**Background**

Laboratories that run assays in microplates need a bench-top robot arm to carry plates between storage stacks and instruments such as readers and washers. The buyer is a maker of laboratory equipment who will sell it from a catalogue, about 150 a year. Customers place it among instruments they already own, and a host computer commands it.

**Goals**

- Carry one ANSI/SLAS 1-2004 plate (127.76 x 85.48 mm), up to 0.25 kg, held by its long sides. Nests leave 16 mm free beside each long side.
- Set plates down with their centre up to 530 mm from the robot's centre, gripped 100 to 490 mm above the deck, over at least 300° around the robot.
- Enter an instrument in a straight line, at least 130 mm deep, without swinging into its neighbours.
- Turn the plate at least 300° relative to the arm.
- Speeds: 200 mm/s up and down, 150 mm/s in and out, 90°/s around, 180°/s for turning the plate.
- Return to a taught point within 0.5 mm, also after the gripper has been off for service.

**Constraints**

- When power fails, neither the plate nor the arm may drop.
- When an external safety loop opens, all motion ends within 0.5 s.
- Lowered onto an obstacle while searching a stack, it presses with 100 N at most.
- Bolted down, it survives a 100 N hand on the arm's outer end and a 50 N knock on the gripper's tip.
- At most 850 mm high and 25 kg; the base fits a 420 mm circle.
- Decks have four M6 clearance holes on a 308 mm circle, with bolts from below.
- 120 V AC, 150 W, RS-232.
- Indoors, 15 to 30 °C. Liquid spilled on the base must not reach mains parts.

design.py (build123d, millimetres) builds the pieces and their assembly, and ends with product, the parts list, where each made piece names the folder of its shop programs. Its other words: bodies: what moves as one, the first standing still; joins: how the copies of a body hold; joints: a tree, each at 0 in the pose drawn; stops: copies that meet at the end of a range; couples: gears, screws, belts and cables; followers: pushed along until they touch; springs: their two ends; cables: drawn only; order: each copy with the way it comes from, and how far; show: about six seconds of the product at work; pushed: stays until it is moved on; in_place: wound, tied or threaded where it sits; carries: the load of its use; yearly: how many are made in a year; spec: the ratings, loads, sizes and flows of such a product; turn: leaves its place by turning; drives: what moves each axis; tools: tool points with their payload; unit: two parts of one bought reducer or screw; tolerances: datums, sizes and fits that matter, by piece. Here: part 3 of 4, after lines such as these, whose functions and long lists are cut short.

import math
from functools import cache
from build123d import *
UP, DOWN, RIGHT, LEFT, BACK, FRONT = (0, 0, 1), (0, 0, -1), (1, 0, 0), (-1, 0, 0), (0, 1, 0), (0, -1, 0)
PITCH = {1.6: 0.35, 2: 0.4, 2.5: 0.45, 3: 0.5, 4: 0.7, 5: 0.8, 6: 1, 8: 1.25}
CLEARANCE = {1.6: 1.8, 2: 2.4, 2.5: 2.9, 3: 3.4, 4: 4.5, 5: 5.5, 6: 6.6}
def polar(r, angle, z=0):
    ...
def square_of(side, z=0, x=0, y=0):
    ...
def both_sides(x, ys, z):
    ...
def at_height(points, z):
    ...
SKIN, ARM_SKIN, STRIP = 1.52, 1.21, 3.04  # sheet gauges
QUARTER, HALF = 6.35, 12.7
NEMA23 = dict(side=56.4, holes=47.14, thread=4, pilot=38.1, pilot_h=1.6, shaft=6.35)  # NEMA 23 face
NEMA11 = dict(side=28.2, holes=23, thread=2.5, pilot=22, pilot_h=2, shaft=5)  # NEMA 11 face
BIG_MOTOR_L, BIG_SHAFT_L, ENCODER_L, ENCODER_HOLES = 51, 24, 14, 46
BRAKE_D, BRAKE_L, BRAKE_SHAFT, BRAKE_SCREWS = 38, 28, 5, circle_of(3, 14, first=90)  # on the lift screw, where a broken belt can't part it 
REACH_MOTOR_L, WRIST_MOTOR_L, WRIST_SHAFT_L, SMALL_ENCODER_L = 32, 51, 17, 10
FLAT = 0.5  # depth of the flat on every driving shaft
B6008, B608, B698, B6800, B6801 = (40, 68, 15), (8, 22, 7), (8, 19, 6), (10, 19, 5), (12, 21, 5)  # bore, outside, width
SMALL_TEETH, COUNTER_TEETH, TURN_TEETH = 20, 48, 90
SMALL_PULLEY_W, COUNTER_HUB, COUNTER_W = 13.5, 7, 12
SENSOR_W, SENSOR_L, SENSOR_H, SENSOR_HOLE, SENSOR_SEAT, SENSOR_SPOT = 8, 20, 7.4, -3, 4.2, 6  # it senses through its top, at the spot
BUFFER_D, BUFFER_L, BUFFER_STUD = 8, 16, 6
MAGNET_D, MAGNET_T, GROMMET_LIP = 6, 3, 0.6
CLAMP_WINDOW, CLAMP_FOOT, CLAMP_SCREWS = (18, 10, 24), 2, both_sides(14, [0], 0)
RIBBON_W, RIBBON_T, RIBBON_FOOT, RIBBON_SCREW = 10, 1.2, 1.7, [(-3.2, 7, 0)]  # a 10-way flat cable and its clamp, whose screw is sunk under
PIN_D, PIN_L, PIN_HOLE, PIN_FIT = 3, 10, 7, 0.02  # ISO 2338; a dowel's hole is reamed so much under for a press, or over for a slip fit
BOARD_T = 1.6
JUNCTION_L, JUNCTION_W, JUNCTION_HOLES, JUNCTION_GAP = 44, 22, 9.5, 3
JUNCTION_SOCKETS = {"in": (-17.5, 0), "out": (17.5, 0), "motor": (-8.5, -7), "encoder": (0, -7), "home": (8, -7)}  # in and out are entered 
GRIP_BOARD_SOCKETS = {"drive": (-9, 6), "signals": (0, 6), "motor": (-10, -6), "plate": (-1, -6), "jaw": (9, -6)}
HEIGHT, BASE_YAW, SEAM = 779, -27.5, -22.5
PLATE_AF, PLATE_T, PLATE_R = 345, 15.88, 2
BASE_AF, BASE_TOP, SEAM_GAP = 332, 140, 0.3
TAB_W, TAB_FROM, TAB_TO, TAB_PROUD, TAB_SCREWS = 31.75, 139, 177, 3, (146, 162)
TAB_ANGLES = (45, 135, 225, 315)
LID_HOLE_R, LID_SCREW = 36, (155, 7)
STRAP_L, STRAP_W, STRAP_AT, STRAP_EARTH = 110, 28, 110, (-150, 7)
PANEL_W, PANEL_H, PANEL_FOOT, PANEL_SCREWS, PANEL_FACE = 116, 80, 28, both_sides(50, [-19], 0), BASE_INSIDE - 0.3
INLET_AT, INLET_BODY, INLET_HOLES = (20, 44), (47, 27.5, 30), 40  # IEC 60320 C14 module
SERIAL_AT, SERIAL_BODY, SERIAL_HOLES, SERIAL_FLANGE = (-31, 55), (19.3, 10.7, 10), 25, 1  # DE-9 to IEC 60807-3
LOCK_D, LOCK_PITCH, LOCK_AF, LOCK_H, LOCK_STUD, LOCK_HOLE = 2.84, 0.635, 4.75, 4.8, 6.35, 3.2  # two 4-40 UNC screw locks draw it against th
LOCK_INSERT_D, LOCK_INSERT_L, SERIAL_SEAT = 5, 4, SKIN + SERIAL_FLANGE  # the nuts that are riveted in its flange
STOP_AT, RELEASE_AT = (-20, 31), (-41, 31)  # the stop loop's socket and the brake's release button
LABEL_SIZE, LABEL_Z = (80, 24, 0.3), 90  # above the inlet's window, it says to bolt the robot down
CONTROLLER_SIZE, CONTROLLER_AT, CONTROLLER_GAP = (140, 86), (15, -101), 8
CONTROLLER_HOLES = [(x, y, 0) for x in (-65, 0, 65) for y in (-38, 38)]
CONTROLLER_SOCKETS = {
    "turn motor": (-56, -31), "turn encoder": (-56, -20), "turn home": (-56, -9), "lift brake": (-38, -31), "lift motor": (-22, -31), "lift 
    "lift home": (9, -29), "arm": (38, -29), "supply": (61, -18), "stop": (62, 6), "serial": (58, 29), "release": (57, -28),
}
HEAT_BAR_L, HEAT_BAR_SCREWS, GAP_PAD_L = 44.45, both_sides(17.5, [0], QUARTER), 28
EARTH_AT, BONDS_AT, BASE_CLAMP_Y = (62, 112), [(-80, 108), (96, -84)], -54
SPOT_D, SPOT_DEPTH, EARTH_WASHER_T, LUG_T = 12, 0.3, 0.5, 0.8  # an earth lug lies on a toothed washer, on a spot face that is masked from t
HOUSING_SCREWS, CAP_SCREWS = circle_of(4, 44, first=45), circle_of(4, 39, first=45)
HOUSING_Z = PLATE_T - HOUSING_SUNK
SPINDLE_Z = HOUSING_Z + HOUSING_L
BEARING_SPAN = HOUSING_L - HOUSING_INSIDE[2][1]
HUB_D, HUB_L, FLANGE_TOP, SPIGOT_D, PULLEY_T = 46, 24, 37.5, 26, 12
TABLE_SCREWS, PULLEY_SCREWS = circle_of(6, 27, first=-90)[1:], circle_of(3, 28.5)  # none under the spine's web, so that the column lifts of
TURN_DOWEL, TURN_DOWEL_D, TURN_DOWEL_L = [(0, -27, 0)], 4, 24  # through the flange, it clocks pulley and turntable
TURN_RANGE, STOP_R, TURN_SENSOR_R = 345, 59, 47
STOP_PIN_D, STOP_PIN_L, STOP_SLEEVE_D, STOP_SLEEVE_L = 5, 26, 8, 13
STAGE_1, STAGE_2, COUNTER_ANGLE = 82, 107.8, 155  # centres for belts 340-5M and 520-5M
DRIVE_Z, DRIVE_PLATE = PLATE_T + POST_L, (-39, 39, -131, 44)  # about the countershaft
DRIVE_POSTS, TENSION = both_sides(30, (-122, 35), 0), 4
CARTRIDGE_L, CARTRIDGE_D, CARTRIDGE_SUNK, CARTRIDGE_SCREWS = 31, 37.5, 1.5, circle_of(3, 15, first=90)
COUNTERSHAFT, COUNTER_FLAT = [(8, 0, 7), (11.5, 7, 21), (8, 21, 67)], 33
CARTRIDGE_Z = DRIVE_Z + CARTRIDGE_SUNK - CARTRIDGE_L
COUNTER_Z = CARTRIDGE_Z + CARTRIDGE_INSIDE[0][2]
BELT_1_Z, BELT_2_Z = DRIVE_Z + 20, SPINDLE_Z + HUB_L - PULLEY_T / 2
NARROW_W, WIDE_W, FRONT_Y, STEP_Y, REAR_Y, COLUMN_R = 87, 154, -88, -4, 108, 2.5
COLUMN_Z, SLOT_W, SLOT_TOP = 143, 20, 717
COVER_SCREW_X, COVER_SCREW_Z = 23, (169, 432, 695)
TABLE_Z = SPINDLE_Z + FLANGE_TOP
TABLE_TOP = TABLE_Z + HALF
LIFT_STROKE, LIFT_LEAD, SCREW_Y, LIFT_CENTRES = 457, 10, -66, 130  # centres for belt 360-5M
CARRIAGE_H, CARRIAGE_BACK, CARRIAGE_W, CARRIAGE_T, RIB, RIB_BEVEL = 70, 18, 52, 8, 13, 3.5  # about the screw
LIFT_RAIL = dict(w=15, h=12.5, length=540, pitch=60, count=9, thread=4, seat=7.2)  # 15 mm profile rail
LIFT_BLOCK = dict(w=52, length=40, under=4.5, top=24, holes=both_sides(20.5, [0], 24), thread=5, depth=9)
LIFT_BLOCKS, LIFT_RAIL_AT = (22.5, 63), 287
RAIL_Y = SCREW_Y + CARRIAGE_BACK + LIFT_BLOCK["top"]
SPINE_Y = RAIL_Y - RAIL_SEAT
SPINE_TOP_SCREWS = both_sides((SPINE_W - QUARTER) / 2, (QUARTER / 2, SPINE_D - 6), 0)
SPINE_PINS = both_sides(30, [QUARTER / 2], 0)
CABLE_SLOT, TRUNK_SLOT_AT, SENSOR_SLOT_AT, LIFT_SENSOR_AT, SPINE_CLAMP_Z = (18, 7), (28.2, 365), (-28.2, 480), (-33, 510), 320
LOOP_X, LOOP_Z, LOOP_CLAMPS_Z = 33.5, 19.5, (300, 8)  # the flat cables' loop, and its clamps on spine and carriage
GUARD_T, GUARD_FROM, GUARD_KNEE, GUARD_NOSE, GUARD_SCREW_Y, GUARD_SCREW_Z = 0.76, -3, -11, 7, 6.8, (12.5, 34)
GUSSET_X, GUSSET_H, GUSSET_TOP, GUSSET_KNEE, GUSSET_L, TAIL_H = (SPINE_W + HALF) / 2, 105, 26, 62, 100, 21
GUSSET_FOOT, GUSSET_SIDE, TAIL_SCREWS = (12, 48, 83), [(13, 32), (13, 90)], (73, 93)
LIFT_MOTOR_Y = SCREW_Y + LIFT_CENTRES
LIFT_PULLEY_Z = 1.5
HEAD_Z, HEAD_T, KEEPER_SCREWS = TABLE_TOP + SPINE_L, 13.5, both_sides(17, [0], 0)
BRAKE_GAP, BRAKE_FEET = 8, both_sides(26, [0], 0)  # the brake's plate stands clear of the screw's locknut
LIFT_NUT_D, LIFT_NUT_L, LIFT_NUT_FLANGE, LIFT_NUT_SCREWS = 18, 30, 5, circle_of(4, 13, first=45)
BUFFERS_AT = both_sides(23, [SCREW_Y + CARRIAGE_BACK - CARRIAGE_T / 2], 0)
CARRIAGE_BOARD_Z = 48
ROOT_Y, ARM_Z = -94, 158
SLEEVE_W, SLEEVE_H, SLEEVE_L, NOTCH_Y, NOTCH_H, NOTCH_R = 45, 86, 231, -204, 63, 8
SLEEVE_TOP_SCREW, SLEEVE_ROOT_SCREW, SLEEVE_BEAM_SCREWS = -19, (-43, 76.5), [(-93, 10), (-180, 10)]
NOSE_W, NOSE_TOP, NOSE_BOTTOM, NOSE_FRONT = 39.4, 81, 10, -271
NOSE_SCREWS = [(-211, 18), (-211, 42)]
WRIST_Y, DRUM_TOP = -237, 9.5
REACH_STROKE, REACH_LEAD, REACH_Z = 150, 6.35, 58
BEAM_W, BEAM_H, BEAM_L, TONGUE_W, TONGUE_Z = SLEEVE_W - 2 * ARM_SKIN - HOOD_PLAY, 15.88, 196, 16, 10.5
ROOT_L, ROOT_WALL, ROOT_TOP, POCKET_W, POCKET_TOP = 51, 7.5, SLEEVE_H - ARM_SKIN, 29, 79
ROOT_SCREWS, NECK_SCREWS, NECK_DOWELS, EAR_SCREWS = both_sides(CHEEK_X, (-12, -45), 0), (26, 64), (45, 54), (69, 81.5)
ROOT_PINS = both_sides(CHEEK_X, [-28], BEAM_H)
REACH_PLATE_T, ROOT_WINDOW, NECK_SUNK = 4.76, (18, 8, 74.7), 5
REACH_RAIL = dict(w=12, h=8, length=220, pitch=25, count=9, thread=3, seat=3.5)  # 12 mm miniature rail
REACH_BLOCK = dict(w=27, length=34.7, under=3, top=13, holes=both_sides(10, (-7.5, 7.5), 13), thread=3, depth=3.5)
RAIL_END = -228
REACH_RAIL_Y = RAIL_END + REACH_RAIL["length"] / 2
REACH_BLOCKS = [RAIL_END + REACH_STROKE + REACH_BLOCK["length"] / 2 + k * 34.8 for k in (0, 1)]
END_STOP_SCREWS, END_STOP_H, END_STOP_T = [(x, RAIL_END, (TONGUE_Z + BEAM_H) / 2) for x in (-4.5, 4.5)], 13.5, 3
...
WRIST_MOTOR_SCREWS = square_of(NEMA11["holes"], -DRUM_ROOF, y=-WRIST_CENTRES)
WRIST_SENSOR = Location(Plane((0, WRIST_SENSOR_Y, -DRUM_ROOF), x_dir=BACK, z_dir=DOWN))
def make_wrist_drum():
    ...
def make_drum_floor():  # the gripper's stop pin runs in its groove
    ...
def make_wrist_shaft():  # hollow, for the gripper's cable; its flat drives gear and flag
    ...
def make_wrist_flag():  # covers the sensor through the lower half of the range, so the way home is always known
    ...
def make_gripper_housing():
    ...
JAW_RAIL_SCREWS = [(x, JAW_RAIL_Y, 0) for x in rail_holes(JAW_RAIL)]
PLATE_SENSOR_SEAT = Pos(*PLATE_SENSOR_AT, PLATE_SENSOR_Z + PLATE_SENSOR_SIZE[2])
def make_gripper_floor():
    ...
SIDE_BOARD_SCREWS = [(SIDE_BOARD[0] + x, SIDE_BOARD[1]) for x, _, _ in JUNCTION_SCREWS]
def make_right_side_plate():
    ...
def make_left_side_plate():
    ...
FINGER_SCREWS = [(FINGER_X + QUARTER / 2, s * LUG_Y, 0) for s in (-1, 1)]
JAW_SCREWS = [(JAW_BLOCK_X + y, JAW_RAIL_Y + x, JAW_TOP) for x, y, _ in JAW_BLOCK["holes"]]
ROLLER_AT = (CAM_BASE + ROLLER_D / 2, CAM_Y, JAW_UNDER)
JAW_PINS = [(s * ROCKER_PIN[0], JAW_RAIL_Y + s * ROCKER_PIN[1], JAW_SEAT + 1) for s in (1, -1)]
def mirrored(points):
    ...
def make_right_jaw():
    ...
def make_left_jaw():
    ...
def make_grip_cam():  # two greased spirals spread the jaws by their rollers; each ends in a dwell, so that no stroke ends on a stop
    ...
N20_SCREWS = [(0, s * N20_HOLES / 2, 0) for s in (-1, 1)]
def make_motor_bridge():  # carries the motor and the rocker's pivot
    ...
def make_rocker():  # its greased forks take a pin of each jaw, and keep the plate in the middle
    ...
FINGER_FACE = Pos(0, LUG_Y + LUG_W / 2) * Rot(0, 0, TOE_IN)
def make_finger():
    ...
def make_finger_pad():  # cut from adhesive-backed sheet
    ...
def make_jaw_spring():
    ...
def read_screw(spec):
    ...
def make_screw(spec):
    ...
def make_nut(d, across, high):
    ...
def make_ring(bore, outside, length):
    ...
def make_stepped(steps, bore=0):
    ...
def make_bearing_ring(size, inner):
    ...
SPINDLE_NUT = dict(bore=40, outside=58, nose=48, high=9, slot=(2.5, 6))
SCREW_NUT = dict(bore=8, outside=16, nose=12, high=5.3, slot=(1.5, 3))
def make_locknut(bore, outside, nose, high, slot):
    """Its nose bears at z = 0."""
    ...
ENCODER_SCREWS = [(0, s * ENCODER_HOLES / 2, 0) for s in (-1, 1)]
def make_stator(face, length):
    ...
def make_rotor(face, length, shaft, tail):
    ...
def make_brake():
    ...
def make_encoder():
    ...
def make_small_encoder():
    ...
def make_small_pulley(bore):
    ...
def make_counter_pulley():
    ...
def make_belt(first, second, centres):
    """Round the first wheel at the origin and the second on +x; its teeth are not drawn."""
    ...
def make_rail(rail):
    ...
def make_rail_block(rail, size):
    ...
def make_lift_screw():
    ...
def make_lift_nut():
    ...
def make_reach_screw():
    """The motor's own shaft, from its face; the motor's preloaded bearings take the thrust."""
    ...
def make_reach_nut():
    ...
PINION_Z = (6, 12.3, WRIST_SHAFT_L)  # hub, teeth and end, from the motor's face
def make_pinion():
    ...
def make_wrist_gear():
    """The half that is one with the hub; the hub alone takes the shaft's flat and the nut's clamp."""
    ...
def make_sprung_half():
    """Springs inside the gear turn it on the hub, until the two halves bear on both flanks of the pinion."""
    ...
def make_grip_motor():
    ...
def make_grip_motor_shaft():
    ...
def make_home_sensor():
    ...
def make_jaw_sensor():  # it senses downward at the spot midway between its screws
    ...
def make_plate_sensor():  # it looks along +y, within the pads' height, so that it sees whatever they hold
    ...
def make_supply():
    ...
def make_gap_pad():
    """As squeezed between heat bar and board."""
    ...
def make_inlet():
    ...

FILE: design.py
SERIAL_THREADS = both_sides(SERIAL_HOLES / 2, [SERIAL_FLANGE], 0), FRONT, LOCK_D, SERIAL_FLANGE + LOCK_INSERT_L

def make_serial_socket():
    w, h, deep = SERIAL_BODY
    with BuildPart() as socket:
        block(-15.4, 15.4, 0, SERIAL_FLANGE, -6.25, 6.25)
        block(-w / 2, w / 2, -deep, 0, -h / 2, h / 2)
        chamfer(socket.edges().filter_by(Axis.Y).filter_by(lambda e: e.length > 5), 1)
        with BuildSketch(Plane.XZ.offset(-SERIAL_FLANGE)) as shell:
            Trapezoid(17.2, 7.9, 80, rotation=180)
            fillet(shell.vertices(), 2.5)
        extrude(amount=-6.1)
        boss(both_sides(SERIAL_HOLES / 2, [0], 0), FRONT, LOCK_INSERT_D, LOCK_INSERT_L)
        drill(*SERIAL_THREADS)
    return socket.part


@cache
def make_screw_lock():
    with BuildPart() as lock:
        with BuildSketch():
            RegularPolygon(LOCK_AF / 2, 6, major_radius=False)
        extrude(amount=LOCK_H)
        boss([(0, 0, 0)], DOWN, LOCK_D, LOCK_STUD)
        drill([(0, 0, LOCK_H)], DOWN, LOCK_D, LOCK_H - 1)
    return lock.part


@cache
def make_earth_lug():
    with BuildPart() as lug:
        boss([(0, 0, 0)], UP, 9, LUG_T)
        block(-2, 2, 0, 8, 0, LUG_T)
        block(-2, 2, 7, 15, 0, 4)
        drill([(0, 0, 0)], UP, 4.3, LUG_T)
    return lug.part


def make_slot_grommet(length, width, depth):
    with BuildPart() as grommet:
        with BuildSketch():
            SlotOverall(length + 0.3, width + 0.3)
            SlotOverall(length - 1, width - 1, mode=Mode.SUBTRACT)
        extrude(amount=depth)
        with BuildSketch():
            SlotOverall(length + 2 * GROMMET_LIP, width + 2 * GROMMET_LIP)
            SlotOverall(length - 1, width - 1, mode=Mode.SUBTRACT)
        extrude(amount=-GROMMET_LIP)
    return grommet.part


def make_bush(bore, outside, flange, length):
    """Its flange lies under z = 0."""
    return make_stepped(((flange, -GROMMET_LIP, 0), (outside, 0, length)), bore)


@cache
def make_harness_clamp():
    width, low, high = CLAMP_WINDOW
    with BuildPart() as clamp:
        block(-width / 2 - 2, width / 2 + 2, -3, 3, 0, high + 2)
        block(CLAMP_SCREWS[0][0] - 3.5, CLAMP_SCREWS[1][0] + 3.5, -3, 3, 0, CLAMP_FOOT)
        block(-width / 2, width / 2, -3, 3, low, high, Mode.SUBTRACT)
        drill(CLAMP_SCREWS, UP, CLEARANCE[3], CLAMP_FOOT)
    return clamp.part


@cache
def make_ribbon_clamp():
    """For two flat cables, one on the other."""
    side, top = RIBBON_W / 2 + 0.2, RIBBON_FOOT + 2 * RIBBON_T + 0.1
    with BuildPart() as clamp:
        block(-side - 1.8, side + 1, -3, 11, 0, RIBBON_FOOT)
        block(-side - 1, side + 1, -3, 3, 0, top + 0.8)
        block(-side, side, -3, 3, RIBBON_FOOT, top, Mode.SUBTRACT)
        countersink(at_height(RIBBON_SCREW, RIBBON_FOOT), DOWN, 2.5, RIBBON_FOOT)
    return clamp.part


def make_cable_clip():
    with BuildPart() as clip:
        block(-6, 6, -6, 6, 0, 6)
        block(-5, 6, -6, 6, 1.5, 5, Mode.SUBTRACT)
    return clip.part


def make_label():
    with BuildPart() as label:
        with BuildSketch():
            RectangleRounded(*LABEL_SIZE[:2], 2)
        extrude(amount=LABEL_SIZE[2])
    return label.part


# ---------------------------------------------------------------- places
def driven(frame, points, way):
    """Screws whose heads bear at the points and whose shanks go the way."""
    return [frame * facing(p, -Vector(way)) for p in points]


def set_screw(frame, z, shaft, length):
    return driven(frame, [(shaft / 2 - FLAT + length, 0, z)], LEFT)


def flank_screws(frame, width, places):
    return [place for points, way in on_both_flanks(width, places) for place in driven(frame, points, way)]


HOUSING = BASE * Pos(0, 0, HOUSING_Z)
CAP = BASE * Pos(0, 0, SPINDLE_Z)
SPINDLE = DECK * Pos(0, 0, SPINDLE_Z)
TURN_PULLEY = DECK * Pos(0, 0, BELT_2_Z - PULLEY_T / 2)
TABLE, ON_TABLE, HEAD = (DECK * Pos(0, 0, z) for z in (TABLE_Z, TABLE_TOP, HEAD_Z))
KEEPER = HEAD * Pos(0, SCREW_Y, HEAD_T)
LIFT_SCREW_AT = ON_TABLE * Pos(0, SCREW_Y, 0) * Rot(0, 0, -90)
LIFT_RAIL_FRAME = ON_TABLE * Pos(0, RAIL_Y, LIFT_RAIL_AT) * Rot(90, 0, 0)
LIFT_PLATE = ON_TABLE * Pos(0, LIFT_MOTOR_Y, TAIL_H)
BIG_MOTORS = [TURN_MOTOR * Rot(0, 0, -90), LIFT_MOTOR * Rot(0, 0, -90)]
TURN_ENCODER = BIG_MOTORS[0] * Pos(0, 0, -BIG_MOTOR_L)
BRAKE_PLATE = KEEPER * Pos(0, 0, BRAKE_GAP)
BRAKE = BRAKE_PLATE * Pos(0, 0, STRIP)
SCREW_ENCODER = BRAKE * Pos(0, 0, BRAKE_L) * Rot(0, 180, 0)
MOTOR_PULLEYS = [BIG_MOTORS[0] * Pos(0, 0, BELT_1_Z - DRIVE_Z - SMALL_PULLEY_W / 2), BIG_MOTORS[1] * Pos(0, 0, TAIL_H + QUARTER - LIFT_PULLEY_Z - SMALL_PULLEY_W)]
SHAFT_PULLEYS = [DRIVE * Pos(0, 0, BELT_2_Z - SMALL_PULLEY_W / 2), LIFT_SCREW_AT * Pos(0, 0, LIFT_PULLEY_Z)]
COUNTER_PULLEY = DRIVE * Pos(0, 0, BELT_1_Z - COUNTER_HUB - COUNTER_W / 2)
REACH_PLATE = ARM * Pos(0, -ROOT_L, REACH_Z) * Rot(90, 0, 0)
REACH_NUT = BRACKET * Pos(0, 0, BRACKET_AXIS) * Rot(90, 0, 0)
WRIST_STATOR = WRIST_MOTOR * Rot(0, 0, 90)
WRIST_GEAR = WRIST * Pos(0, 0, GEAR_Z)
SIDE_PLATES = [GRIP * Location(Plane((x, 0, 0), x_dir=BACK, z_dir=RIGHT)) for x in (GRIP_W / 2, -GRIP_W / 2 - SKIN)]
JUNCTION_SEATS = [CARRIAGE * CARRIAGE_BOARD, ARM * ARM_BOARD, GRIP * Location(Plane((GRIP_W / 2, *SIDE_BOARD), x_dir=FRONT, z_dir=LEFT))]
JUNCTIONS = [place * Pos(0, 0, JUNCTION_GAP) for place in JUNCTION_SEATS]
SENSORS = [CAP * TURN_SENSOR, SPINE * LIFT_SENSOR, ARM * REACH_SENSOR, DRUM * WRIST_SENSOR]
JAW_SENSOR = GRIP * Pos(sum(SWITCH_SCREWS) / 2, QUARTER - GRIP_L / 2, SWITCH_Z)
PLATE_SENSOR = GRIP * PLATE_SENSOR_SEAT
PLATE_LUGS = [BASE * Pos(*at, PLATE_T - SPOT_DEPTH + EARTH_WASHER_T) * Rot(0, 0, turn) for at, turn in zip([EARTH_AT, *BONDS_AT], (90, 135, 180))]
COVER_LUGS = [half * Pos(*STRAP_EARTH, BASE_TOP - SKIN - QUARTER + SPOT_DEPTH - EARTH_WASHER_T) * Rot(0, 180, 0) for half in HALVES]
CLAMPS = [BASE * BASE_CLAMP, SPINE * SPINE_CLAMP]
RIBBON_CLAMPS = [SPINE * LOOP_TOP, CARRIAGE * LOOP_END, ARM * ROLL_START, ARM * ROLL_END]
FINGERS = [GRIP * Pos(FINGER_X, 0, LUG_Z - QUARTER), GRIP * Pos(-FINGER_X, 0, LUG_Z) * Rot(0, 180, 0)]
PADS = [finger * FINGER_FACE * Location(Plane((0, PAD_Y + s * PAD_PITCH / 2 - FINGER_FACE.position.Y, QUARTER / 2), x_dir=BACK, z_dir=LEFT)) for finger in FINGERS for s in (-1, 1)]
JAW_RAIL_FRAME = GRIP * Pos(0, JAW_RAIL_Y, GRIP_BED) * Rot(0, 0, -90)
ROLLERS = [GRIP * facing(p, DOWN) for p in (ROLLER_AT, *mirrored([ROLLER_AT]))]
PIVOT = GRIP * Pos(0, JAW_RAIL_Y, BRIDGE_Z + BRIDGE_T)
ROCKER_SHUT, ROCKER_OPEN = (math.degrees(math.atan2(ROCKER_PIN[1], ROCKER_PIN[0] + out)) for out in (0, JAW_TRAVEL))
SPINDLE_BEARINGS = [SPINDLE * Pos(0, 0, -z) for z in (BEARING_SPAN, B6008[2])]
BEARINGS_608 = [DRIVE * Pos(0, 0, COUNTER_Z), DRIVE * Pos(0, 0, COUNTER_Z + COUNTERSHAFT[1][2]), ON_TABLE * Pos(0, SCREW_Y, -B608[2])]
BEARINGS_698 = [KEEPER * Pos(0, 0, -k * B698[2]) for k in (2, 1)]
WRIST_BEARINGS = [DRUM * Pos(0, 0, z) for z in (ROOM_Z - B6801[2], -DRUM_ROOF)]
BUFFERS = [frame * facing(p, way) for frame, way in ((ON_TABLE, UP), (HEAD, DOWN)) for p in BUFFERS_AT]
SPRINGS = [GRIP * facing(SPRING_AT, RIGHT), GRIP * facing(*mirrored([SPRING_AT]), LEFT)]
SENSOR_SCREW = [(0, SENSOR_HOLE, SENSOR_SEAT)]

# Every screw of a drive or of a moving link, and every set screw, goes in with medium thread locker.
SCREWS = {  # what they fasten: size, body, places
    "tabs": ("ISO10642 M3x12", "base", driven(BASE, at_height(TAB_HOLES, -TAB_PROUD), UP)),
    "housing": ("ISO4762 M6x20", "base", driven(BASE, at_height(HOUSING_SCREWS, SUNK["housing"]), UP)),
    "drive posts": ("ISO4762 M5x20", "base", driven(BASE, at_height(POST_FEET, SUNK["post"]), UP)),
    "supply": ("ISO4762 M3x12", "base", driven(BASE, at_height(SUPPLY_SCREWS, SUNK["supply"]), UP)),
    "cover blocks": ("ISO4762 M4x20", "base", [p for frame in BLOCK_FRAMES for p in driven(BASE * frame, at_height(BLOCK_SCREWS, HALF), DOWN)]),
    "panel": ("ISO7045 M4x8", "base", driven(PANEL, at_height(PANEL_SCREWS, SKIN), DOWN)),
    "earth": ("ISO7045 M4x8", "base", [p for lug in PLATE_LUGS for p in driven(lug, [(0, 0, LUG_T)], DOWN)]),
    "rear earth": ("ISO7045 M4x6", "base", driven(COVER_LUGS[0], [(0, 0, LUG_T)], DOWN)),
    "front earth": ("ISO7045 M4x6", "base", driven(COVER_LUGS[1], [(0, 0, LUG_T)], DOWN)),
    "base clamp": ("ISO4762 M3x8", "base", driven(CLAMPS[0], at_height(CLAMP_SCREWS, CLAMP_FOOT), DOWN)),
    "controller": ("ISO7045 M3x16", "base", driven(CONTROLLER, at_height(CONTROLLER_HOLES, BOARD_T), DOWN)),
    "heat bar": ("ISO10642 M3x12", "base", driven(BASE * HEAT_BAR, HEAT_BAR_SCREWS, DOWN)),
    "inlet": ("ISO7045 M3x8", "base", driven(PANEL * Pos(0, 3, 0), PANEL_NUTS, FRONT)),
    "drip shield": ("ISO7045 M3x6", "base", driven(SUPPLY * Pos(SKIN, 0, 0), SHIELD_SCREWS, LEFT)),
    "bearing cap": ("ISO4762 M4x12", "base", driven(CAP, at_height(CAP_SCREWS, STRIP), DOWN)),
    "turn sensor": ("ISO4762 M3x8", "base", driven(SENSORS[0], SENSOR_SCREW, DOWN)),
    "drive plate": ("ISO4762 M5x16", "base", driven(DRIVE, at_height(DRIVE_POSTS, DRIVE_Z + QUARTER), DOWN)),
    "turn motor": ("ISO4762 M4x12", "base", driven(TURN_MOTOR, square_of(NEMA23["holes"], QUARTER), DOWN)),
    "turn encoder": ("ISO7045 M3x6", "base", driven(TURN_ENCODER, at_height(ENCODER_SCREWS, -2.5), UP)),
    "countershaft housing": ("ISO10642 M3x12", "base", driven(DRIVE, at_height(CARTRIDGE_SCREWS, DRIVE_Z + QUARTER), DOWN)),
    "walls": ("ISO7045 M4x8", "base", [p for frame in BLOCK_FRAMES for p in driven(BASE * frame, [(HALF / 2 + SKIN, 0, HALF / 2)], LEFT)]),
    "lids": ("ISO7045 M4x8", "base", [p for half in HALVES for p in driven(half, [(*LID_SCREW, BASE_TOP)], DOWN)]),
    "turn motor pulley": ("ISO4026 M4x8", "turn rotor", set_screw(MOTOR_PULLEYS[0], SMALL_PULLEY_W / 2, NEMA23["shaft"], 8)),
    "counter pulley": ("ISO4026 M4x8", "countershaft", set_screw(COUNTER_PULLEY, COUNTER_HUB / 2, B608[0], 8)),
    "counter pinion": ("ISO4026 M4x8", "countershaft", set_screw(SHAFT_PULLEYS[0], SMALL_PULLEY_W / 2, B608[0], 8)),
    "turn pulley": ("ISO4762 M4x20", "column", driven(TURN_PULLEY, PULLEY_SCREWS, UP)),
    "turntable": ("ISO4762 M5x16", "column", driven(TABLE, at_height(TABLE_SCREWS, HALF - SUNK["table"]), DOWN)),
    "gussets": ("ISO4762 M5x16", "column", driven(TABLE, at_height(GUSSET_FEET, SUNK["table"]), UP)),
    "front posts": ("ISO4762 M4x16", "column", driven(TABLE, at_height(FRONT_POSTS, SUNK["front post"]), UP)),
    "spine": ("ISO4762 M5x20", "column", flank_screws(ON_TABLE, 2 * GUSSET_X + HALF, GUSSET_SIDE)),
    "lift rail": ("ISO4762 M4x12", "column", driven(SPINE * Pos(0, -LIFT_RAIL["seat"], 0), LIFT_RAIL_SCREWS, BACK)),
    "lift sensor": ("ISO4762 M3x8", "column", driven(SENSORS[1], SENSOR_SCREW, DOWN)),
    "spine clamp": ("ISO4762 M3x8", "column", driven(CLAMPS[1], at_height(CLAMP_SCREWS, CLAMP_FOOT), DOWN)),
    "loop top": ("ISO10642 M2.5x6", "column", driven(RIBBON_CLAMPS[0], at_height(RIBBON_SCREW, RIBBON_FOOT), DOWN)),
    "lift motor": ("ISO4762 M4x12", "column", driven(LIFT_PLATE, square_of(NEMA23["holes"]), UP)),
    "brake": ("ISO10642 M3x8", "column", driven(BRAKE_PLATE, BRAKE_SCREWS, UP)),
    "brake plate": ("ISO4762 M3x20", "column", driven(BRAKE_PLATE, at_height(BRAKE_FEET, STRIP), DOWN)),
    "lift motor plate": ("ISO4762 M4x16", "column", driven(ON_TABLE, both_sides(GUSSET_X, TAIL_SCREWS, TAIL_H + QUARTER), DOWN)),
    "top of posts": ("ISO4762 M4x20", "column", driven(HEAD, at_height(FRONT_POSTS, HEAD_T), DOWN)),
    "top of spine": ("ISO4762 M3x20", "column", driven(HEAD * Pos(0, SPINE_Y), at_height(SPINE_TOP_SCREWS, HEAD_T), DOWN)),
    "keeper": ("ISO4762 M3x8", "column", driven(KEEPER, at_height(KEEPER_SCREWS, SKIN), DOWN)),
    "column front": ("ISO7045 M5x10", "column", driven(DECK, [(s * COVER_SCREW_X, FRONT_Y, z) for s in (-1, 1) for z in COVER_SCREW_Z], BACK)),
    "column back": ("ISO7045 M4x8", "column", driven(DECK, BACK_SCREWS, FRONT)),
    "lift motor pulley": ("ISO4026 M4x8", "lift rotor", set_screw(MOTOR_PULLEYS[1], SMALL_PULLEY_W / 2, NEMA23["shaft"], 8)),
    "lift screw pulley": ("ISO4026 M4x8", "lift screw", set_screw(SHAFT_PULLEYS[1], SMALL_PULLEY_W / 2, B608[0], 8)),
    "carriage": ("ISO4762 M5x16", "carriage", driven(CARRIAGE, LIFT_BLOCK_SCREWS, BACK)),
    "lift nut": ("ISO4762 M3x12", "carriage", driven(CARRIAGE, at_height(LIFT_NUT_SCREWS, CARRIAGE_H + LIFT_NUT_FLANGE), DOWN)),
    "carriage board": ("ISO7045 M2x10", "carriage", driven(JUNCTIONS[0], at_height(JUNCTION_SCREWS, BOARD_T), DOWN)),
    "loop end": ("ISO10642 M2.5x6", "carriage", driven(RIBBON_CLAMPS[1], at_height(RIBBON_SCREW, RIBBON_FOOT), DOWN)),
    "cable guard": ("ISO7045 M2x8", "carriage", driven(CARRIAGE * Pos(JUNCTION_GAP + GUARD_T, 0), GUARD_SCREWS, LEFT)),
    "lift flag": ("ISO7045 M3x6", "carriage", driven(CARRIAGE * Pos(-ARM_SKIN, 0), LIFT_FLAG_SCREWS, RIGHT)),
    "neck": ("ISO4762 M5x12", "carriage", driven(ARM, [(0, NECK_SUNK - ROOT_WALL, z) for z in NECK_SCREWS], BACK)),
    "root": ("ISO4762 M3x25", "carriage", driven(ARM, ROOT_SCREWS, UP)),
    "reach rail": ("ISO4762 M3x8", "carriage", driven(ARM * Pos(0, 0, REACH_RAIL["seat"]), REACH_RAIL_SCREWS, DOWN)),
    "reach sensor": ("ISO4762 M3x8", "carriage", driven(SENSORS[2], SENSOR_SCREW, DOWN)),
    "end stop": ("ISO4762 M2.5x8", "carriage", driven(ARM * Pos(0, -END_STOP_T, 0), END_STOP_SCREWS, BACK)),
    "reach motor": ("ISO4762 M2.5x8", "carriage", driven(ARM, REACH_MOTOR_SCREWS[0], BACK)),
    "cable tray": ("ISO4762 M2.5x10", "carriage", driven(ARM * Pos(0, -ARM_SKIN), REACH_MOTOR_SCREWS[1], BACK)),
    "roll start": ("ISO10642 M2.5x6", "carriage", driven(RIBBON_CLAMPS[2], at_height(RIBBON_SCREW, RIBBON_FOOT), DOWN)),
    "reach motor plate": ("ISO4762 M3x10", "carriage", driven(ARM * Pos(0, -REACH_PLATE_T, 0), EAR_HOLES, BACK)),
    "sleeve": ("ISO7045 M3x6", "carriage", flank_screws(ARM, SLEEVE_W, [SLEEVE_ROOT_SCREW, *SLEEVE_BEAM_SCREWS]) + driven(ARM, [(0, SLEEVE_TOP_SCREW, SLEEVE_H)], DOWN)),
    "inner beam": ("ISO4762 M3x10", "inner arm", driven(ARM * Pos(0, 0, -SLIDE_SUNK), SLIDE_SCREWS, DOWN)),
    "reach nut": ("ISO4762 M2.5x8", "inner arm", driven(REACH_NUT, both_sides(REACH_NUT_HOLES, [0], 3), DOWN)),
    "roll end": ("ISO10642 M2.5x6", "inner arm", driven(RIBBON_CLAMPS[3], at_height(RIBBON_SCREW, RIBBON_FOOT), DOWN)),
    "nut bracket": ("ISO4762 M3x12", "inner arm", driven(BRACKET, at_height(BRACKET_SCREWS, BRACKET_FOOT[1]), DOWN)),
    "arm board": ("ISO7045 M2x10", "inner arm", driven(JUNCTIONS[1], at_height(JUNCTION_SCREWS, BOARD_T), DOWN)),
    "drum": ("ISO4762 M3x30", "inner arm", driven(DRUM, at_height(DRUM_SCREWS, FOOT_TOP - FOOT_SUNK - DRUM_TOP), DOWN)),
    "wrist motor": ("ISO4762 M2.5x10", "inner arm", driven(DRUM * Pos(0, 0, 2.6), WRIST_MOTOR_SCREWS, UP)),
    "wrist sensor": ("ISO4762 M3x8", "inner arm", driven(SENSORS[3], SENSOR_SCREW, DOWN)),
    "drum floor": ("ISO10642 M3x12", "inner arm", driven(DRUM, at_height(FLOOR_SCREWS, -DRUM_H), UP)),
    "nose": ("ISO7045 M3x6", "inner arm", flank_screws(ARM, NOSE_W, NOSE_SCREWS)),
    "pinion": ("ISO4026 M3x3", "wrist rotor", set_screw(PINION, PINION_Z[0] + 3, NEMA11["shaft"], 3)),
    "wrist flange": ("ISO4762 M3x8", "gripper", driven(GRIP, at_height(WRIST_SCREWS, GRIP_H - GRIP_ROOF), UP)),
    "gripper floor": ("ISO7045 M3x20", "gripper", driven(GRIP, GRIP_FLOOR_SCREWS, UP)),
    "side plates": ("ISO7045 M2.5x5", "gripper", flank_screws(GRIP, GRIP_W + 2 * SKIN, SIDE_UPPER + SIDE_LOWER)),
    "jaw rail": ("ISO10642 M4x8", "gripper", driven(GRIP, JAW_RAIL_SCREWS, UP)),
    "jaw sensor": ("ISO7045 M2x10", "gripper", driven(GRIP, [(x, -GRIP_L / 2, SWITCH_Z) for x in SWITCH_SCREWS], BACK)),
    "plate sensor": ("ISO10642 M3x8", "gripper", driven(PLATE_SENSOR, [(*PLATE_SENSOR_HOLE, -PLATE_SENSOR_SIZE[2])], UP)),
    "gripper board": ("ISO7045 M2x8", "gripper", driven(SIDE_PLATES[0], at_height(SIDE_BOARD_SCREWS, SKIN), DOWN)),
    "bridge": ("ISO4762 M3x8", "gripper", driven(GRIP, at_height(BRIDGE_SCREWS, BRIDGE_Z + BRIDGE_T), DOWN)),
    "grip motor": ("ISO4762 M1.6x4", "gripper", driven(GRIP * Pos(0, CAM_Y), at_height(N20_SCREWS, BRIDGE_Z), UP)),
    "cam": ("ISO4026 M3x4", "cam", set_screw(CAM * Rot(0, 0, 180), CAM_SCREW_Z, 3, 4)),
    "right jaw": ("ISO10642 M3x8", "right jaw", driven(GRIP, JAW_SCREWS, DOWN)),
    "left jaw": ("ISO10642 M3x8", "left jaw", driven(GRIP, mirrored(JAW_SCREWS), DOWN)),
    "right finger": ("ISO7045 M3x14", "right jaw", driven(GRIP, at_height(FINGER_SCREWS, LUG_Z + LUG_H), DOWN)),
    "left finger": ("ISO7045 M3x14", "left jaw", driven(GRIP, at_height(mirrored(FINGER_SCREWS), LUG_Z + LUG_H), DOWN)),
}


def fitted(spec):
    return [place * make_screw(spec) for size, _, places in SCREWS.values() if size == spec for place in places]


if __name__ == "__main__":
    assembly = Compound(children=[
        BASE * make_base_plate(),  # Base plate-1
        *[BASE * Rot(0, 0, a) * Pos(TAB_FROM, 0, -TAB_PROUD) * make_locating_tab() for a in TAB_ANGLES],  # Locating tab
        *[BASE * frame * make_cover_block() for frame in BLOCK_FRAMES],  # Cover block
        HALVES[0] * Pos(0, 0, PLATE_T) * make_rear_wall(),  # Rear wall-1
        BASE * Location(Plane((0, BASE_AF / 2, PLATE_T + LABEL_Z), x_dir=LEFT, z_dir=BACK)) * make_label(),  # Warning label-1
        HALVES[1] * Pos(0, 0, PLATE_T) * make_front_wall(),  # Front wall-1
        *[half * Pos(0, 0, BASE_TOP - SKIN) * make_base_lid() for half in HALVES],  # Base lid

        *[half * Pos(-STRAP_AT, 0, BASE_TOP - SKIN - QUARTER) * make_seam_strap() for half in HALVES],  # Seam strap
        PANEL * make_inlet_panel(),  # Inlet panel-1
        *[PANEL * Pos(0, -SKIN, 0) * facing(p, FRONT) * make_stepped(((4.2, -0.9, 0), (6.3, 0, 1.5)), 3) for p in PANEL_NUTS],  # Clinch nut
        PANEL * Pos(INLET_AT[0], 0, INLET_AT[1]) * make_inlet(),  # Mains inlet-1
        PANEL * Pos(SERIAL_AT[0], -SERIAL_SEAT, SERIAL_AT[1]) * make_serial_socket(),  # Serial socket-1
        *[PANEL * facing(p, BACK) * make_screw_lock() for p in SERIAL_LOCKS],  # Screw lock
        PANEL * facing((STOP_AT[0], 0, STOP_AT[1]), BACK) * make_stepped(((6.5, -13, -8), (8, -8, 0), (11, 0, 2), (8, 2, 8))),  # Stop loop socket-1
        PANEL * facing((RELEASE_AT[0], 0, RELEASE_AT[1]), BACK) * make_stepped(((6.5, -13, -8), (8, -8, 0), (11, 0, 2), (6, 2, 3.5))),  # Release button-1
        *[PANEL * facing((x, -SKIN, z), FRONT) * make_nut(8, 13, 4) for x, z in (STOP_AT, RELEASE_AT)],  # Socket nut
        *[lug * make_earth_lug() for lug in PLATE_LUGS + COVER_LUGS],  # Earth lug
        *[lug * Pos(0, 0, -EARTH_WASHER_T) * make_ring(4.3, 8, EARTH_WASHER_T) for lug in PLATE_LUGS + COVER_LUGS],  # Toothed washer
        *[place * make_harness_clamp() for place in CLAMPS],  # Harness clamp
        SUPPLY * make_supply(),  # Power supply-1
        SUPPLY * make_drip_shield(),  # Drip shield-1
        BASE * HEAT_BAR * make_heat_bar(),  # Heat bar-1
        BASE * HEAT_BAR * make_gap_pad(),  # Gap pad-1
        *[CONTROLLER * Pos(x, y, -CONTROLLER_GAP) * make_ring(3.2, 6, CONTROLLER_GAP) for x, y, _ in CONTROLLER_HOLES],  # Controller spacer
        CONTROLLER * make_controller_board(),  # Controller board-1

        HOUSING * make_bearing_housing(),  # Bearing housing-1
        *[place * make_bearing_ring(B6008, False) for place in SPINDLE_BEARINGS],  # Bearing 6008 outer
        *[place * make_bearing_ring(B6008, True) for place in SPINDLE_BEARINGS],  # Bearing 6008 inner
        SPINDLE_BEARINGS[0] * Pos(0, 0, B6008[2]) * make_bearing_spacer(),  # Bearing spacer-1
        SPINDLE_BEARINGS[0] * Pos(0, 0, B6008[2]) * make_inner_spacer(),  # Inner spacer-1
        CAP * make_bearing_cap(),  # Bearing cap-1
        SPINDLE * make_spindle(),  # Spindle-1
        SPINDLE * Pos(*TURN_DOWEL[0][:2], (HUB_L + FLANGE_TOP - TURN_DOWEL_L) / 2) * make_ring(0, TURN_DOWEL_D, TURN_DOWEL_L),  # Spindle dowel-1
        SPINDLE_BEARINGS[0] * make_locknut(**SPINDLE_NUT),  # Spindle locknut-1
        TURN_PULLEY * make_turn_pulley(),  # Turn pulley-1
        TURN_PULLEY * Pos(0, TURN_SENSOR_R, 0) * make_ring(0, MAGNET_D, MAGNET_T),  # Home magnet-1
        TURN_PULLEY * facing((0, -STOP_R, PULLEY_T), DOWN) * make_ring(0, STOP_PIN_D, STOP_PIN_L),  # Stop pin-1
        TURN_PULLEY * facing((0, -STOP_R, 0), DOWN) * make_ring(STOP_PIN_D - 0.2, STOP_SLEEVE_D, STOP_SLEEVE_L),  # Stop sleeve-1
        *[place * make_home_sensor() for place in SENSORS[::2]],  # Hall sensor
        *[place * make_home_sensor() for place in SENSORS[1::2]],  # Home sensor
        *[place * make_stepped(((4, -BUFFER_STUD, 0), (BUFFER_D, 0, BUFFER_L))) for place in BUFFERS],  # Buffer
        *[DRIVE * Pos(x, y, PLATE_T) * make_drive_post() for x, y, _ in DRIVE_POSTS],  # Drive post
        DRIVE * Pos(0, 0, DRIVE_Z) * make_drive_plate(),  # Drive plate-1
        DRIVE * Pos(0, 0, CARTRIDGE_Z) * make_countershaft_housing(),  # Countershaft housing-1
        DRIVE * Pos(0, 0, COUNTER_Z) * make_countershaft(),  # Countershaft-1
        *[place * make_bearing_ring(B608, False) for place in BEARINGS_608],  # Bearing 608 outer
        *[place * make_bearing_ring(B608, True) for place in BEARINGS_608],  # Bearing 608 inner
        BIG_MOTORS[0] * make_stator(NEMA23, BIG_MOTOR_L),  # Turn motor-1
        BIG_MOTORS[0] * make_rotor(NEMA23, BIG_MOTOR_L, BIG_SHAFT_L, 12),  # Turn rotor-1
        TURN_ENCODER * make_encoder(),  # Encoder-1
        *[place * make_small_pulley(NEMA23["shaft"]) for place in MOTOR_PULLEYS],  # Motor pulley
        *[place * make_small_pulley(B608[0]) for place in SHAFT_PULLEYS],  # Shaft pulley
        COUNTER_PULLEY * make_counter_pulley(),  # Counter pulley-1
        DRIVE * Pos(0, 0, BELT_1_Z) * Rot(0, 0, -90) * make_belt(COUNTER_TEETH, SMALL_TEETH, STAGE_1),  # First belt-1
        BASE * Pos(0, 0, BELT_2_Z) * Rot(0, 0, COUNTER_ANGLE) * make_belt(TURN_TEETH, SMALL_TEETH, STAGE_2),  # Second belt-1

        TABLE * make_turntable(),  # Turntable-1
        *[ON_TABLE * Pos(s * GUSSET_X, 0, 0) * make_gusset() for s in (-1, 1)],  # Gusset
        *[ON_TABLE * Pos(x, y, 0) * make_front_post() for x, y, _ in FRONT_POSTS],  # Front post
        SPINE * make_spine(),  # Spine-1
        *[frame * Pos(x, y, z - PIN_L / 2) * make_ring(0, PIN_D, PIN_L) for frame, pins in ((SPINE, SPINE_PINS), (ARM, ROOT_PINS), (DRUM, DRUM_PINS)) for x, y, z in pins],  # Locating pin
        *[place * make_ribbon_clamp() for place in RIBBON_CLAMPS],  # Ribbon clamp
        *[SPINE * Location(Plane((x, 0, z), x_dir=UP, z_dir=BACK)) * make_slot_grommet(*CABLE_SLOT, QUARTER) for x, z in (TRUNK_SLOT_AT, SENSOR_SLOT_AT)],  # Spine grommet
        LIFT_RAIL_FRAME * make_rail(LIFT_RAIL),  # Lift rail-1
        *[LIFT_RAIL_FRAME * Pos(0, BUFFER_L + z - LIFT_RAIL_AT, 0) * make_rail_block(LIFT_RAIL, LIFT_BLOCK) for z in LIFT_BLOCKS],  # Lift block
        CARRIAGE * make_carriage(),  # Carriage-1
        CARRIAGE * make_cable_guard(),  # Cable guard-1
        *[CARRIAGE * facing(p, RIGHT) * make_ring(2.2, 4, JUNCTION_GAP) for p in GUARD_SCREWS],  # Guard spacer
        CARRIAGE * make_lift_flag(),  # Lift flag-1
        LIFT_SCREW_AT * make_lift_screw(),  # Lift screw-1
        CARRIAGE * Pos(0, 0, CARRIAGE_H) * make_lift_nut(),  # Lift nut-1
        HEAD * make_top_plate(),  # Top plate-1
        *[place * make_bearing_ring(B698, False) for place in BEARINGS_698],  # Bearing 698 outer
        *[place * make_bearing_ring(B698, True) for place in BEARINGS_698],  # Bearing 698 inner
        KEEPER * make_ring(8.1, 11, 0.5),  # Shim-1
        KEEPER * facing((0, 0, 0.5), DOWN) * make_locknut(**SCREW_NUT),  # Lift screw locknut-1
        KEEPER * make_bearing_keeper(),  # Bearing keeper-1
        LIFT_PLATE * make_lift_motor_plate(),  # Lift motor plate-1
        BIG_MOTORS[1] * make_stator(NEMA23, BIG_MOTOR_L),  # Lift motor-1
        BIG_MOTORS[1] * make_rotor(NEMA23, BIG_MOTOR_L, BIG_SHAFT_L, 0),  # Lift rotor-1
        *[KEEPER * Pos(*p) * make_ring(3.2, 6, BRAKE_GAP) for p in BRAKE_FEET],  # Brake spacer
        BRAKE_PLATE * make_brake_plate(),  # Brake plate-1
        BRAKE * make_brake(),  # Lift brake-1
        LIFT_SCREW_AT * Pos(0, 0, LIFT_PULLEY_Z + SMALL_PULLEY_W / 2) * Rot(0, 0, 180) * make_belt(SMALL_TEETH, SMALL_TEETH, LIFT_CENTRES),  # Lift belt-1
        DECK * Pos(0, 0, COLUMN_Z) * make_column_shell(),  # Column shell-1
        DECK * Pos(0, REAR_Y, COLUMN_Z) * Rot(90, 0, 0) * make_column_back(),  # Column back-1
        DECK * Pos(0, 0, HEIGHT - SKIN) * make_column_cap(),  # Column cap-1
        *[place * Pos(x, y, 0) * make_ring(2.2, 4, JUNCTION_GAP) for place in JUNCTION_SEATS for x, y, _ in JUNCTION_SCREWS],  # Junction spacer
        *[place * make_junction_board() for place in JUNCTIONS[:2]],  # Junction board

        *[ARM * facing((0, 6, z), FRONT) * make_ring(0, 4, 12) for z in NECK_DOWELS],  # Dowel
        ARM * make_root_block(),  # Root block-1
        ARM * Pos(0, 0, ROOT_WINDOW[2]) * Rot(90, 0, 0) * make_slot_grommet(*ROOT_WINDOW[:2], ROOT_WALL),  # Root grommet-1
        ARM * facing((0, -ROOT_WALL, BUMPER_Z), BACK) * make_stepped(((8.4, -BUMPER_H, -1), (10, -1, 0))),  # Bumper-1
        ARM * make_outer_beam(),  # Outer beam-1
        ARM * Pos(0, REACH_RAIL_Y, BEAM_H) * make_rail(REACH_RAIL),  # Reach rail-1
        *[ARM * Pos(0, y, BEAM_H) * make_rail_block(REACH_RAIL, REACH_BLOCK) for y in REACH_BLOCKS],  # Reach block
        ARM * Pos(0, RAIL_END, TONGUE_Z) * Rot(90, 0, 0) * make_end_stop(),  # End stop-1
        ARM * make_inner_beam(),  # Inner beam-1
        ARM * Pos(*REACH_MAGNET) * make_ring(0, REACH_MAGNET_D, REACH_MAGNET_T),  # Reach magnet-1
        REACH_PLATE * make_reach_motor_plate(),  # Reach motor plate-1
        REACH_MOTOR * make_stator(NEMA11, REACH_MOTOR_L),  # Reach motor-1
        *[place * make_small_encoder() for place in (REACH_MOTOR * Pos(0, 0, -REACH_MOTOR_L), WRIST_STATOR * Pos(0, 0, -WRIST_MOTOR_L), SCREW_ENCODER)],  # Small encoder
        REACH_MOTOR * make_reach_screw(),  # Reach screw-1
        REACH_NUT * make_reach_nut(),  # Reach nut-1
        BRACKET * make_nut_bracket(),  # Nut bracket-1
        ARM * make_cable_tray(),  # Cable tray-1
        RIBBON_CLAMPS[2] * facing((*RIBBON_SCREW[0][:2], -ARM_SKIN), DOWN) * make_nut(2.5, 5, 2),  # Tray nut-1
        ARM * Pos(*ARM_CLIP_AT, SLIDE_TOP) * make_cable_clip(),  # Cable clip-1
        ARM * make_sleeve(),  # Sleeve-1
        ARM * make_sleeve_flank(),  # Sleeve flank-1
        ARM * make_nose_cover(),  # Nose cover-1
        ARM * make_nose_flank(),  # Nose flank-1
        ARM * Pos(0, NOSE_FRONT + ARM_SKIN, NOSE_BOTTOM) * Rot(90, 0, 0) * make_nose_cap(),  # Nose cap-1

        DRUM * make_wrist_drum(),  # Wrist drum-1
        DRUM * Pos(0, 0, -DRUM_H) * make_drum_floor(),  # Drum floor-1
        WRIST_STATOR * make_stator(NEMA11, WRIST_MOTOR_L),  # Wrist motor-1
        PINION * make_rotor(NEMA11, WRIST_MOTOR_L, WRIST_SHAFT_L, 8),  # Wrist rotor-1
        PINION * Pos(0, 0, PINION_Z[0]) * make_pinion(),  # Wrist pinion-1
        GRIP * Pos(0, 0, GRIP_H) * make_wrist_shaft(),  # Wrist shaft-1
        WRIST * Pos(0, 0, ROOM_Z) * make_ring(B6801[0] + 0.1, WRIST_SHAFT[1][0], WRIST_SHIM_T),  # Wrist shim-1
        WRIST_GEAR * Pos(0, 0, -SKIN) * make_wrist_flag(),  # Wrist flag-1
        WRIST_GEAR * make_wrist_gear(),  # Wrist gear-1
        WRIST_GEAR * Pos(0, 0, GEAR_HALF + GEAR_PLAY) * make_sprung_half(),  # Sprung half-1
        WRIST_GEAR * Pos(0, 0, GEAR_T) * make_nut(B6801[0], 15, WRIST_NUT_T),  # Wrist nut-1
        WRIST * Pos(0, 0, WAVE_Z) * make_ring(B6800[0] + 0.2, 12.8, -DRUM_ROOF - WAVE_Z),  # Wave washer-1
        GRIP * facing((0, 0, GRIP_H + WRIST_BORE[0][2]), DOWN) * make_bush(6.4, WRIST_BORE[0][0], 9, WRIST_BORE[0][2] - WRIST_BORE[0][1]),  # Cable liner-1
        WRIST_BEARINGS[0] * make_bearing_ring(B6801, False),  # Bearing 6801 outer-1
        WRIST_BEARINGS[0] * make_bearing_ring(B6801, True),  # Bearing 6801 inner-1
        WRIST_BEARINGS[1] * make_bearing_ring(B6800, False),  # Bearing 6800 outer-1
        WRIST_BEARINGS[1] * make_bearing_ring(B6800, True),  # Bearing 6800 inner-1

        GRIP * make_gripper_housing(),  # Gripper housing-1
        GRIP * facing((0, 0, GRIP_H + WRIST_SHAFT[0][1] - GROMMET_LIP), DOWN) * make_bush(6.8, 8.2, 9.8, 4),  # Grommet-1
        GRIP * facing((0, WRIST_STOP_R, GRIP_H + WRIST_GAP + WRIST_GROOVE[1] - 0.5), DOWN) * make_ring(0, PIN_D, PIN_L),  # Wrist stop pin-1
        GRIP * facing(*at_height(WRIST_DOWEL, GRIP_H), DOWN) * make_ring(0, PIN_D, WRIST_DOWEL_L),  # Wrist dowel-1
        GRIP * make_gripper_floor(),  # Gripper floor-1
        SIDE_PLATES[0] * make_right_side_plate(),  # Right side plate-1
        SIDE_PLATES[1] * make_left_side_plate(),  # Left side plate-1
        JUNCTIONS[2] * make_gripper_board(),  # Gripper board-1
        *[JUNCTIONS[2] * Pos(x, y, BOARD_T) * make_nut(2, 4, 1.6) for x, y, _ in JUNCTION_SCREWS],  # Board nut
        JAW_SENSOR * make_jaw_sensor(),  # Jaw sensor-1
        PLATE_SENSOR * make_plate_sensor(),  # Plate sensor-1
        GRIP * Pos(0, 0, BRIDGE_Z) * make_motor_bridge(),  # Motor bridge-1
        GRIP_MOTOR * make_grip_motor(),  # Grip motor-1
        GRIP_MOTOR * make_grip_motor_shaft(),  # Grip motor shaft-1
        CAM * make_grip_cam(),  # Grip cam-1
        JAW_RAIL_FRAME * make_rail(JAW_RAIL),  # Jaw rail-1
        *[JAW_RAIL_FRAME * Pos(0, s * JAW_BLOCK_X, 0) * make_rail_block(JAW_RAIL, JAW_BLOCK) for s in (1, -1)],  # Jaw block
        GRIP * make_right_jaw(),  # Right jaw-1
        GRIP * make_left_jaw(),  # Left jaw-1
        *[place * make_stepped(((4, -6, 0), (6, 0, 0.4), (5, 0.4, ROLLER_W + 0.6), (6, ROLLER_W + 0.6, ROLLER_W + 1.6))) for place in ROLLERS],  # Roller stud
        *[place * Pos(0, 0, 0.5) * make_ring(5.05, ROLLER_D, ROLLER_W) for place in ROLLERS],  # Cam roller
        *[GRIP * Pos(*p) * make_ring(0, PIN_D, PIN_L) for p in JAW_PINS],  # Jaw pin
        PIVOT * Pos(0, 0, 0.05) * Rot(0, 0, ROCKER_SHUT) * make_rocker(),  # Rocker-1
        PIVOT * make_stepped(((3, -4, 0), (ROCKER_PIVOT[0] - 0.02, 0, ROCKER_PIVOT[1]), (6, ROCKER_PIVOT[1], ROCKER_PIVOT[1] + 2.5))),  # Shoulder screw-1
        GRIP * Pos(*MAGNET_AT, JAW_TOP - MAGNET_T) * make_ring(0, MAGNET_D, MAGNET_T),  # Jaw magnet-1
        *[place * make_jaw_spring() for place in SPRINGS],  # Jaw spring
        *[place * make_finger() for place in FINGERS],  # Finger
        *[place * make_finger_pad() for place in PADS],  # Finger pad

        *fitted("ISO10642 M2.5x6"),  # Countersunk screw M2.5x6
        *fitted("ISO10642 M3x8"),  # Countersunk screw M3x8
        *fitted("ISO10642 M3x12"),  # Countersunk screw M3x12
        *fitted("ISO10642 M4x8"),  # Countersunk screw M4x8
        *fitted("ISO4026 M3x3"),  # Set screw M3x3
        *fitted("ISO4026 M3x4"),  # Set screw M3x4
        *fitted("ISO4026 M4x8"),  # Set screw M4x8
        *fitted("ISO4762 M1.6x4"),  # Cap screw M1.6x4
        *fitted("ISO4762 M2.5x8"),  # Cap screw M2.5x8
        *fitted("ISO4762 M2.5x10"),  # Cap screw M2.5x10
        *fitted("ISO4762 M3x8"),  # Cap screw M3x8
        *fitted("ISO4762 M3x10"),  # Cap screw M3x10
        *fitted("ISO4762 M3x12"),  # Cap screw M3x12
        *fitted("ISO4762 M3x20"),  # Cap screw M3x20
        *fitted("ISO4762 M3x25"),  # Cap screw M3x25
        *fitted("ISO4762 M3x30"),  # Cap screw M3x30
        *fitted("ISO4762 M4x12"),  # Cap screw M4x12
        *fitted("ISO4762 M4x16"),  # Cap screw M4x16
        *fitted("ISO4762 M4x20"),  # Cap screw M4x20
        *fitted("ISO4762 M5x12"),  # Cap screw M5x12
        *fitted("ISO4762 M5x16"),  # Cap screw M5x16
        *fitted("ISO4762 M5x20"),  # Cap screw M5x20
        *fitted("ISO4762 M6x20"),  # Cap screw M6x20
        *fitted("ISO7045 M2x8"),  # Pan screw M2x8
        *fitted("ISO7045 M2x10"),  # Pan screw M2x10
        *fitted("ISO7045 M2.5x5"),  # Pan screw M2.5x5
        *fitted("ISO7045 M3x6"),  # Pan screw M3x6
        *fitted("ISO7045 M3x8"),  # Pan screw M3x8
        *fitted("ISO7045 M3x14"),  # Pan screw M3x14
        *fitted("ISO7045 M3x16"),  # Pan screw M3x16
        *fitted("ISO7045 M3x20"),  # Pan screw M3x20
        *fitted("ISO7045 M4x6"),  # Pan screw M4x6
        *fitted("ISO7045 M4x8"),  # Pan screw M4x8
        *fitted("ISO7045 M5x10"),  # Pan screw M5x10
    ])


# ---------------------------------------------------------------- product
def copies(name, *numbers):
    return [f"{name}-{n}" for n in numbers]

def screw_name(spec):
    standard, size = spec.split()
    return {"ISO4762": "Cap screw", "ISO7045": "Pan screw", "ISO10642": "Countersunk screw", "ISO4026": "Set screw"}[standard] + " " + size


def screws_of(use):
    spec, _, places = SCREWS[use]
    before = sum(len(SCREWS[u][2]) for u in list(SCREWS)[: list(SCREWS).index(use)] if SCREWS[u][0] == spec)
    return copies(screw_name(spec), *range(before + 1, before + len(places) + 1))


def body(name, *members):
    flat = [c for m in members for c in ([m] if isinstance(m, str) else m)]
    return flat + [c for use, (_, on, _) in SCREWS.items() if on == name for c in screws_of(use)]


def spot(frame, *point):
    return [round(v, 3) for v in (frame * Pos(*point)).position]


def heading(frame, way):
    return [round(v, 5) for v in (frame * Pos(*way)).position - frame.position]


def put(names, way=None, travel=0, frame=DECK):
    step = {"put": [names] if isinstance(names, str) else names}
    return step | {"from": heading(frame, way), "travel": travel} if way else step


def fasten(*uses, beyond=12):
    """One step for each way that these screws come from."""
    steps = []
    for use in uses:
        spec, _, places = SCREWS[use]
        ways = {}
        for name, place in zip(screws_of(use), places):
            ways.setdefault(tuple(heading(place, UP)), []).append(name)
        steps += [put(names, way, read_screw(spec)[2] + beyond) for way, names in ways.items()]
    return steps


def group(name, *steps):
    return {"group": name, "steps": list(steps)}


def bearing(size, number):
    return [f"Bearing {size} outer-{number}", f"Bearing {size} inner-{number}"]


def made(name, material, finish, **more):
    return {name: {"folder": name.lower().replace(" ", "_"), "material": material, "finish": finish, **more}}


def threads(*sets, male=False):
    return [{"male": male, "d": d, "pitch": pitch[0] if pitch else PITCH[d], "from": list(p), "to": list(Vector(p) + Vector(way) * depth)} for points, way, d, depth, *pitch in sets for p in points]


def bought(name, material, finish, grams, *tapped, male=False):
    return {"bought": name, "material": material, "finish": finish, "grams": grams} | ({"threads": threads(*tapped, male=male)} if tapped else {})


def cable(d, finish, *legs):
    """Legs are (body, frame, corners ...); each corner is rounded to a little over three diameters."""
    corners = [(on, Vector(spot(frame, *p))) for on, frame, *points in legs for p in points]
    ways = [(b - a).normalized() for (_, a), (_, b) in zip(corners, corners[1:])]
    through = [(*corners[0], ways[0])]
    for (on, p), a, b in zip(corners[1:], ways, ways[1:]):
        back = 3.3 * d * math.tan(math.radians(a.get_angle(b)) / 2)
        through += [(on, p - a * back, a), (on, p + b * back, b)] if back > 0.3 else [(on, p, a)]
    through.append((*corners[-1], ways[-1]))
    return {"d": d, "finish": finish, "through": [[on, [round(v, 2) for v in p], [round(v, 3) for v in way]] for on, p, way in through]}


def earth_lead(k, x, y):
    """From the plate's lug up to the cover's. Its coil draws out to over 400 mm, so that the cover can be set down beside the base, and draws itself in again."""
    coil = [(x + dx, y + dy, 46 + 2.6 * n) for n in range(25) for dx, dy, _ in [polar(11.5, 90 * n + (90, 180)[k])]]
    return cable(2.4, "green rubber", ("base", PLATE_LUGS[k + 1], (0, 15, 2.2), (0, 24, 2.2)), ("base", BASE, *coil), ("base", COVER_LUGS[k], (0, 30, 2.2), (0, 15, 2.2)))


def from_controller(socket, rise):
    return "base", CONTROLLER, (*CONTROLLER_SOCKETS[socket], 8), (*CONTROLLER_SOCKETS[socket], rise)


def up_the_spindle(socket, x, y, low, rise=34):
    """Through the base's clamp, the housing's window and the spindle's bore."""
    return from_controller(socket, rise), ("base", BASE, (x, -82, PLATE_T + CONTROLLER_GAP + rise), (x, -56, low + 8), (x, y, low), (x, y, 60)), ("column", BASE, (x, y, 175))


def through_the_clamp(x, y, *on):
    """The spine's clamp is half a metre of cable from the base's; that length takes the column's 173 degrees each way."""
    return "column", DECK, (x, y, 260), (x, y, TABLE_TOP + SPINE_CLAMP_Z + 26), *on


def plug(board, socket, z=5.5, x=0, y=0):
    """On a junction board, or on the gripper's."""
    at = (JUNCTION_SOCKETS | GRIP_BOARD_SOCKETS if board == 2 else JUNCTION_SOCKETS)[socket]
    return JUNCTIONS[board], (at[0] + x, at[1] + y, z)


def from_carriage_board(socket, z, x, k=0):
    """Over the board, behind the guard, and through the slot."""
    start = plug(0, socket, x=k)
    return ("carriage", *start), ("carriage", CARRIAGE, (38.5, 17, CARRIAGE_BOARD_Z + start[1][0]), (38.5, 6, z), *round_the_rib(z, x))


def round_the_rib(z, x):
    lane, knee = RIB + JUNCTION_GAP / 2, GUARD_KNEE + 0.8
    return (28, 0, z), (lane, 0, z), (lane, knee, z), (x, knee - lane + x, z), (x, ROOT_Y - SCREW_Y - 2, z)


def half_turn(a, b, at, way):
    """Corners round a loop from a to b, as (across, along); its centre lies at `at` along, and it bulges that way."""
    r = (a - b) / 2 / math.cos(math.radians(22.5))
    return [((a + b) / 2 + across, at + way * abs(along)) for across, along, _ in (polar(r, angle) for angle in (22.5, 67.5, 112.5, 157.5))]


LAYERS = [RIBBON_FOOT + RIBBON_T / 2 + 0.05 + k * RIBBON_T for k in (0, 1)]  # of the flat cables in a clamp


def lift_trunk(n):
    k, fixed, moving = 1.3 * n, SPINE_Y - LAYERS[n], CARRIAGE_BACK - CARRIAGE_T - LAYERS[1 - n]
    x, z = TRUNK_SLOT_AT
    loop = [(LOOP_X, y, z) for y, z in half_turn(fixed, SCREW_Y + moving, LOOP_Z, -1)]
    return cable(
        RIBBON_T, "grey rubber", *up_the_spindle("arm", 2 + k, -5.5, 28, 40), through_the_clamp(2 + k, -6),
        ("column", SPINE, (x, 14, z + k), (x + 1, -LAYERS[n], z + k), (LOOP_X, -LAYERS[n], z - 20)), ("column", ON_TABLE, *loop[:2]), ("carriage", ON_TABLE, *loop[2:]),
        ("carriage", CARRIAGE, (LOOP_X, moving, 20.6), (LOOP_X + 1 - k, 13, 24.6)), ("carriage", *plug(0, "in", 5.5 - k, x=-3)))
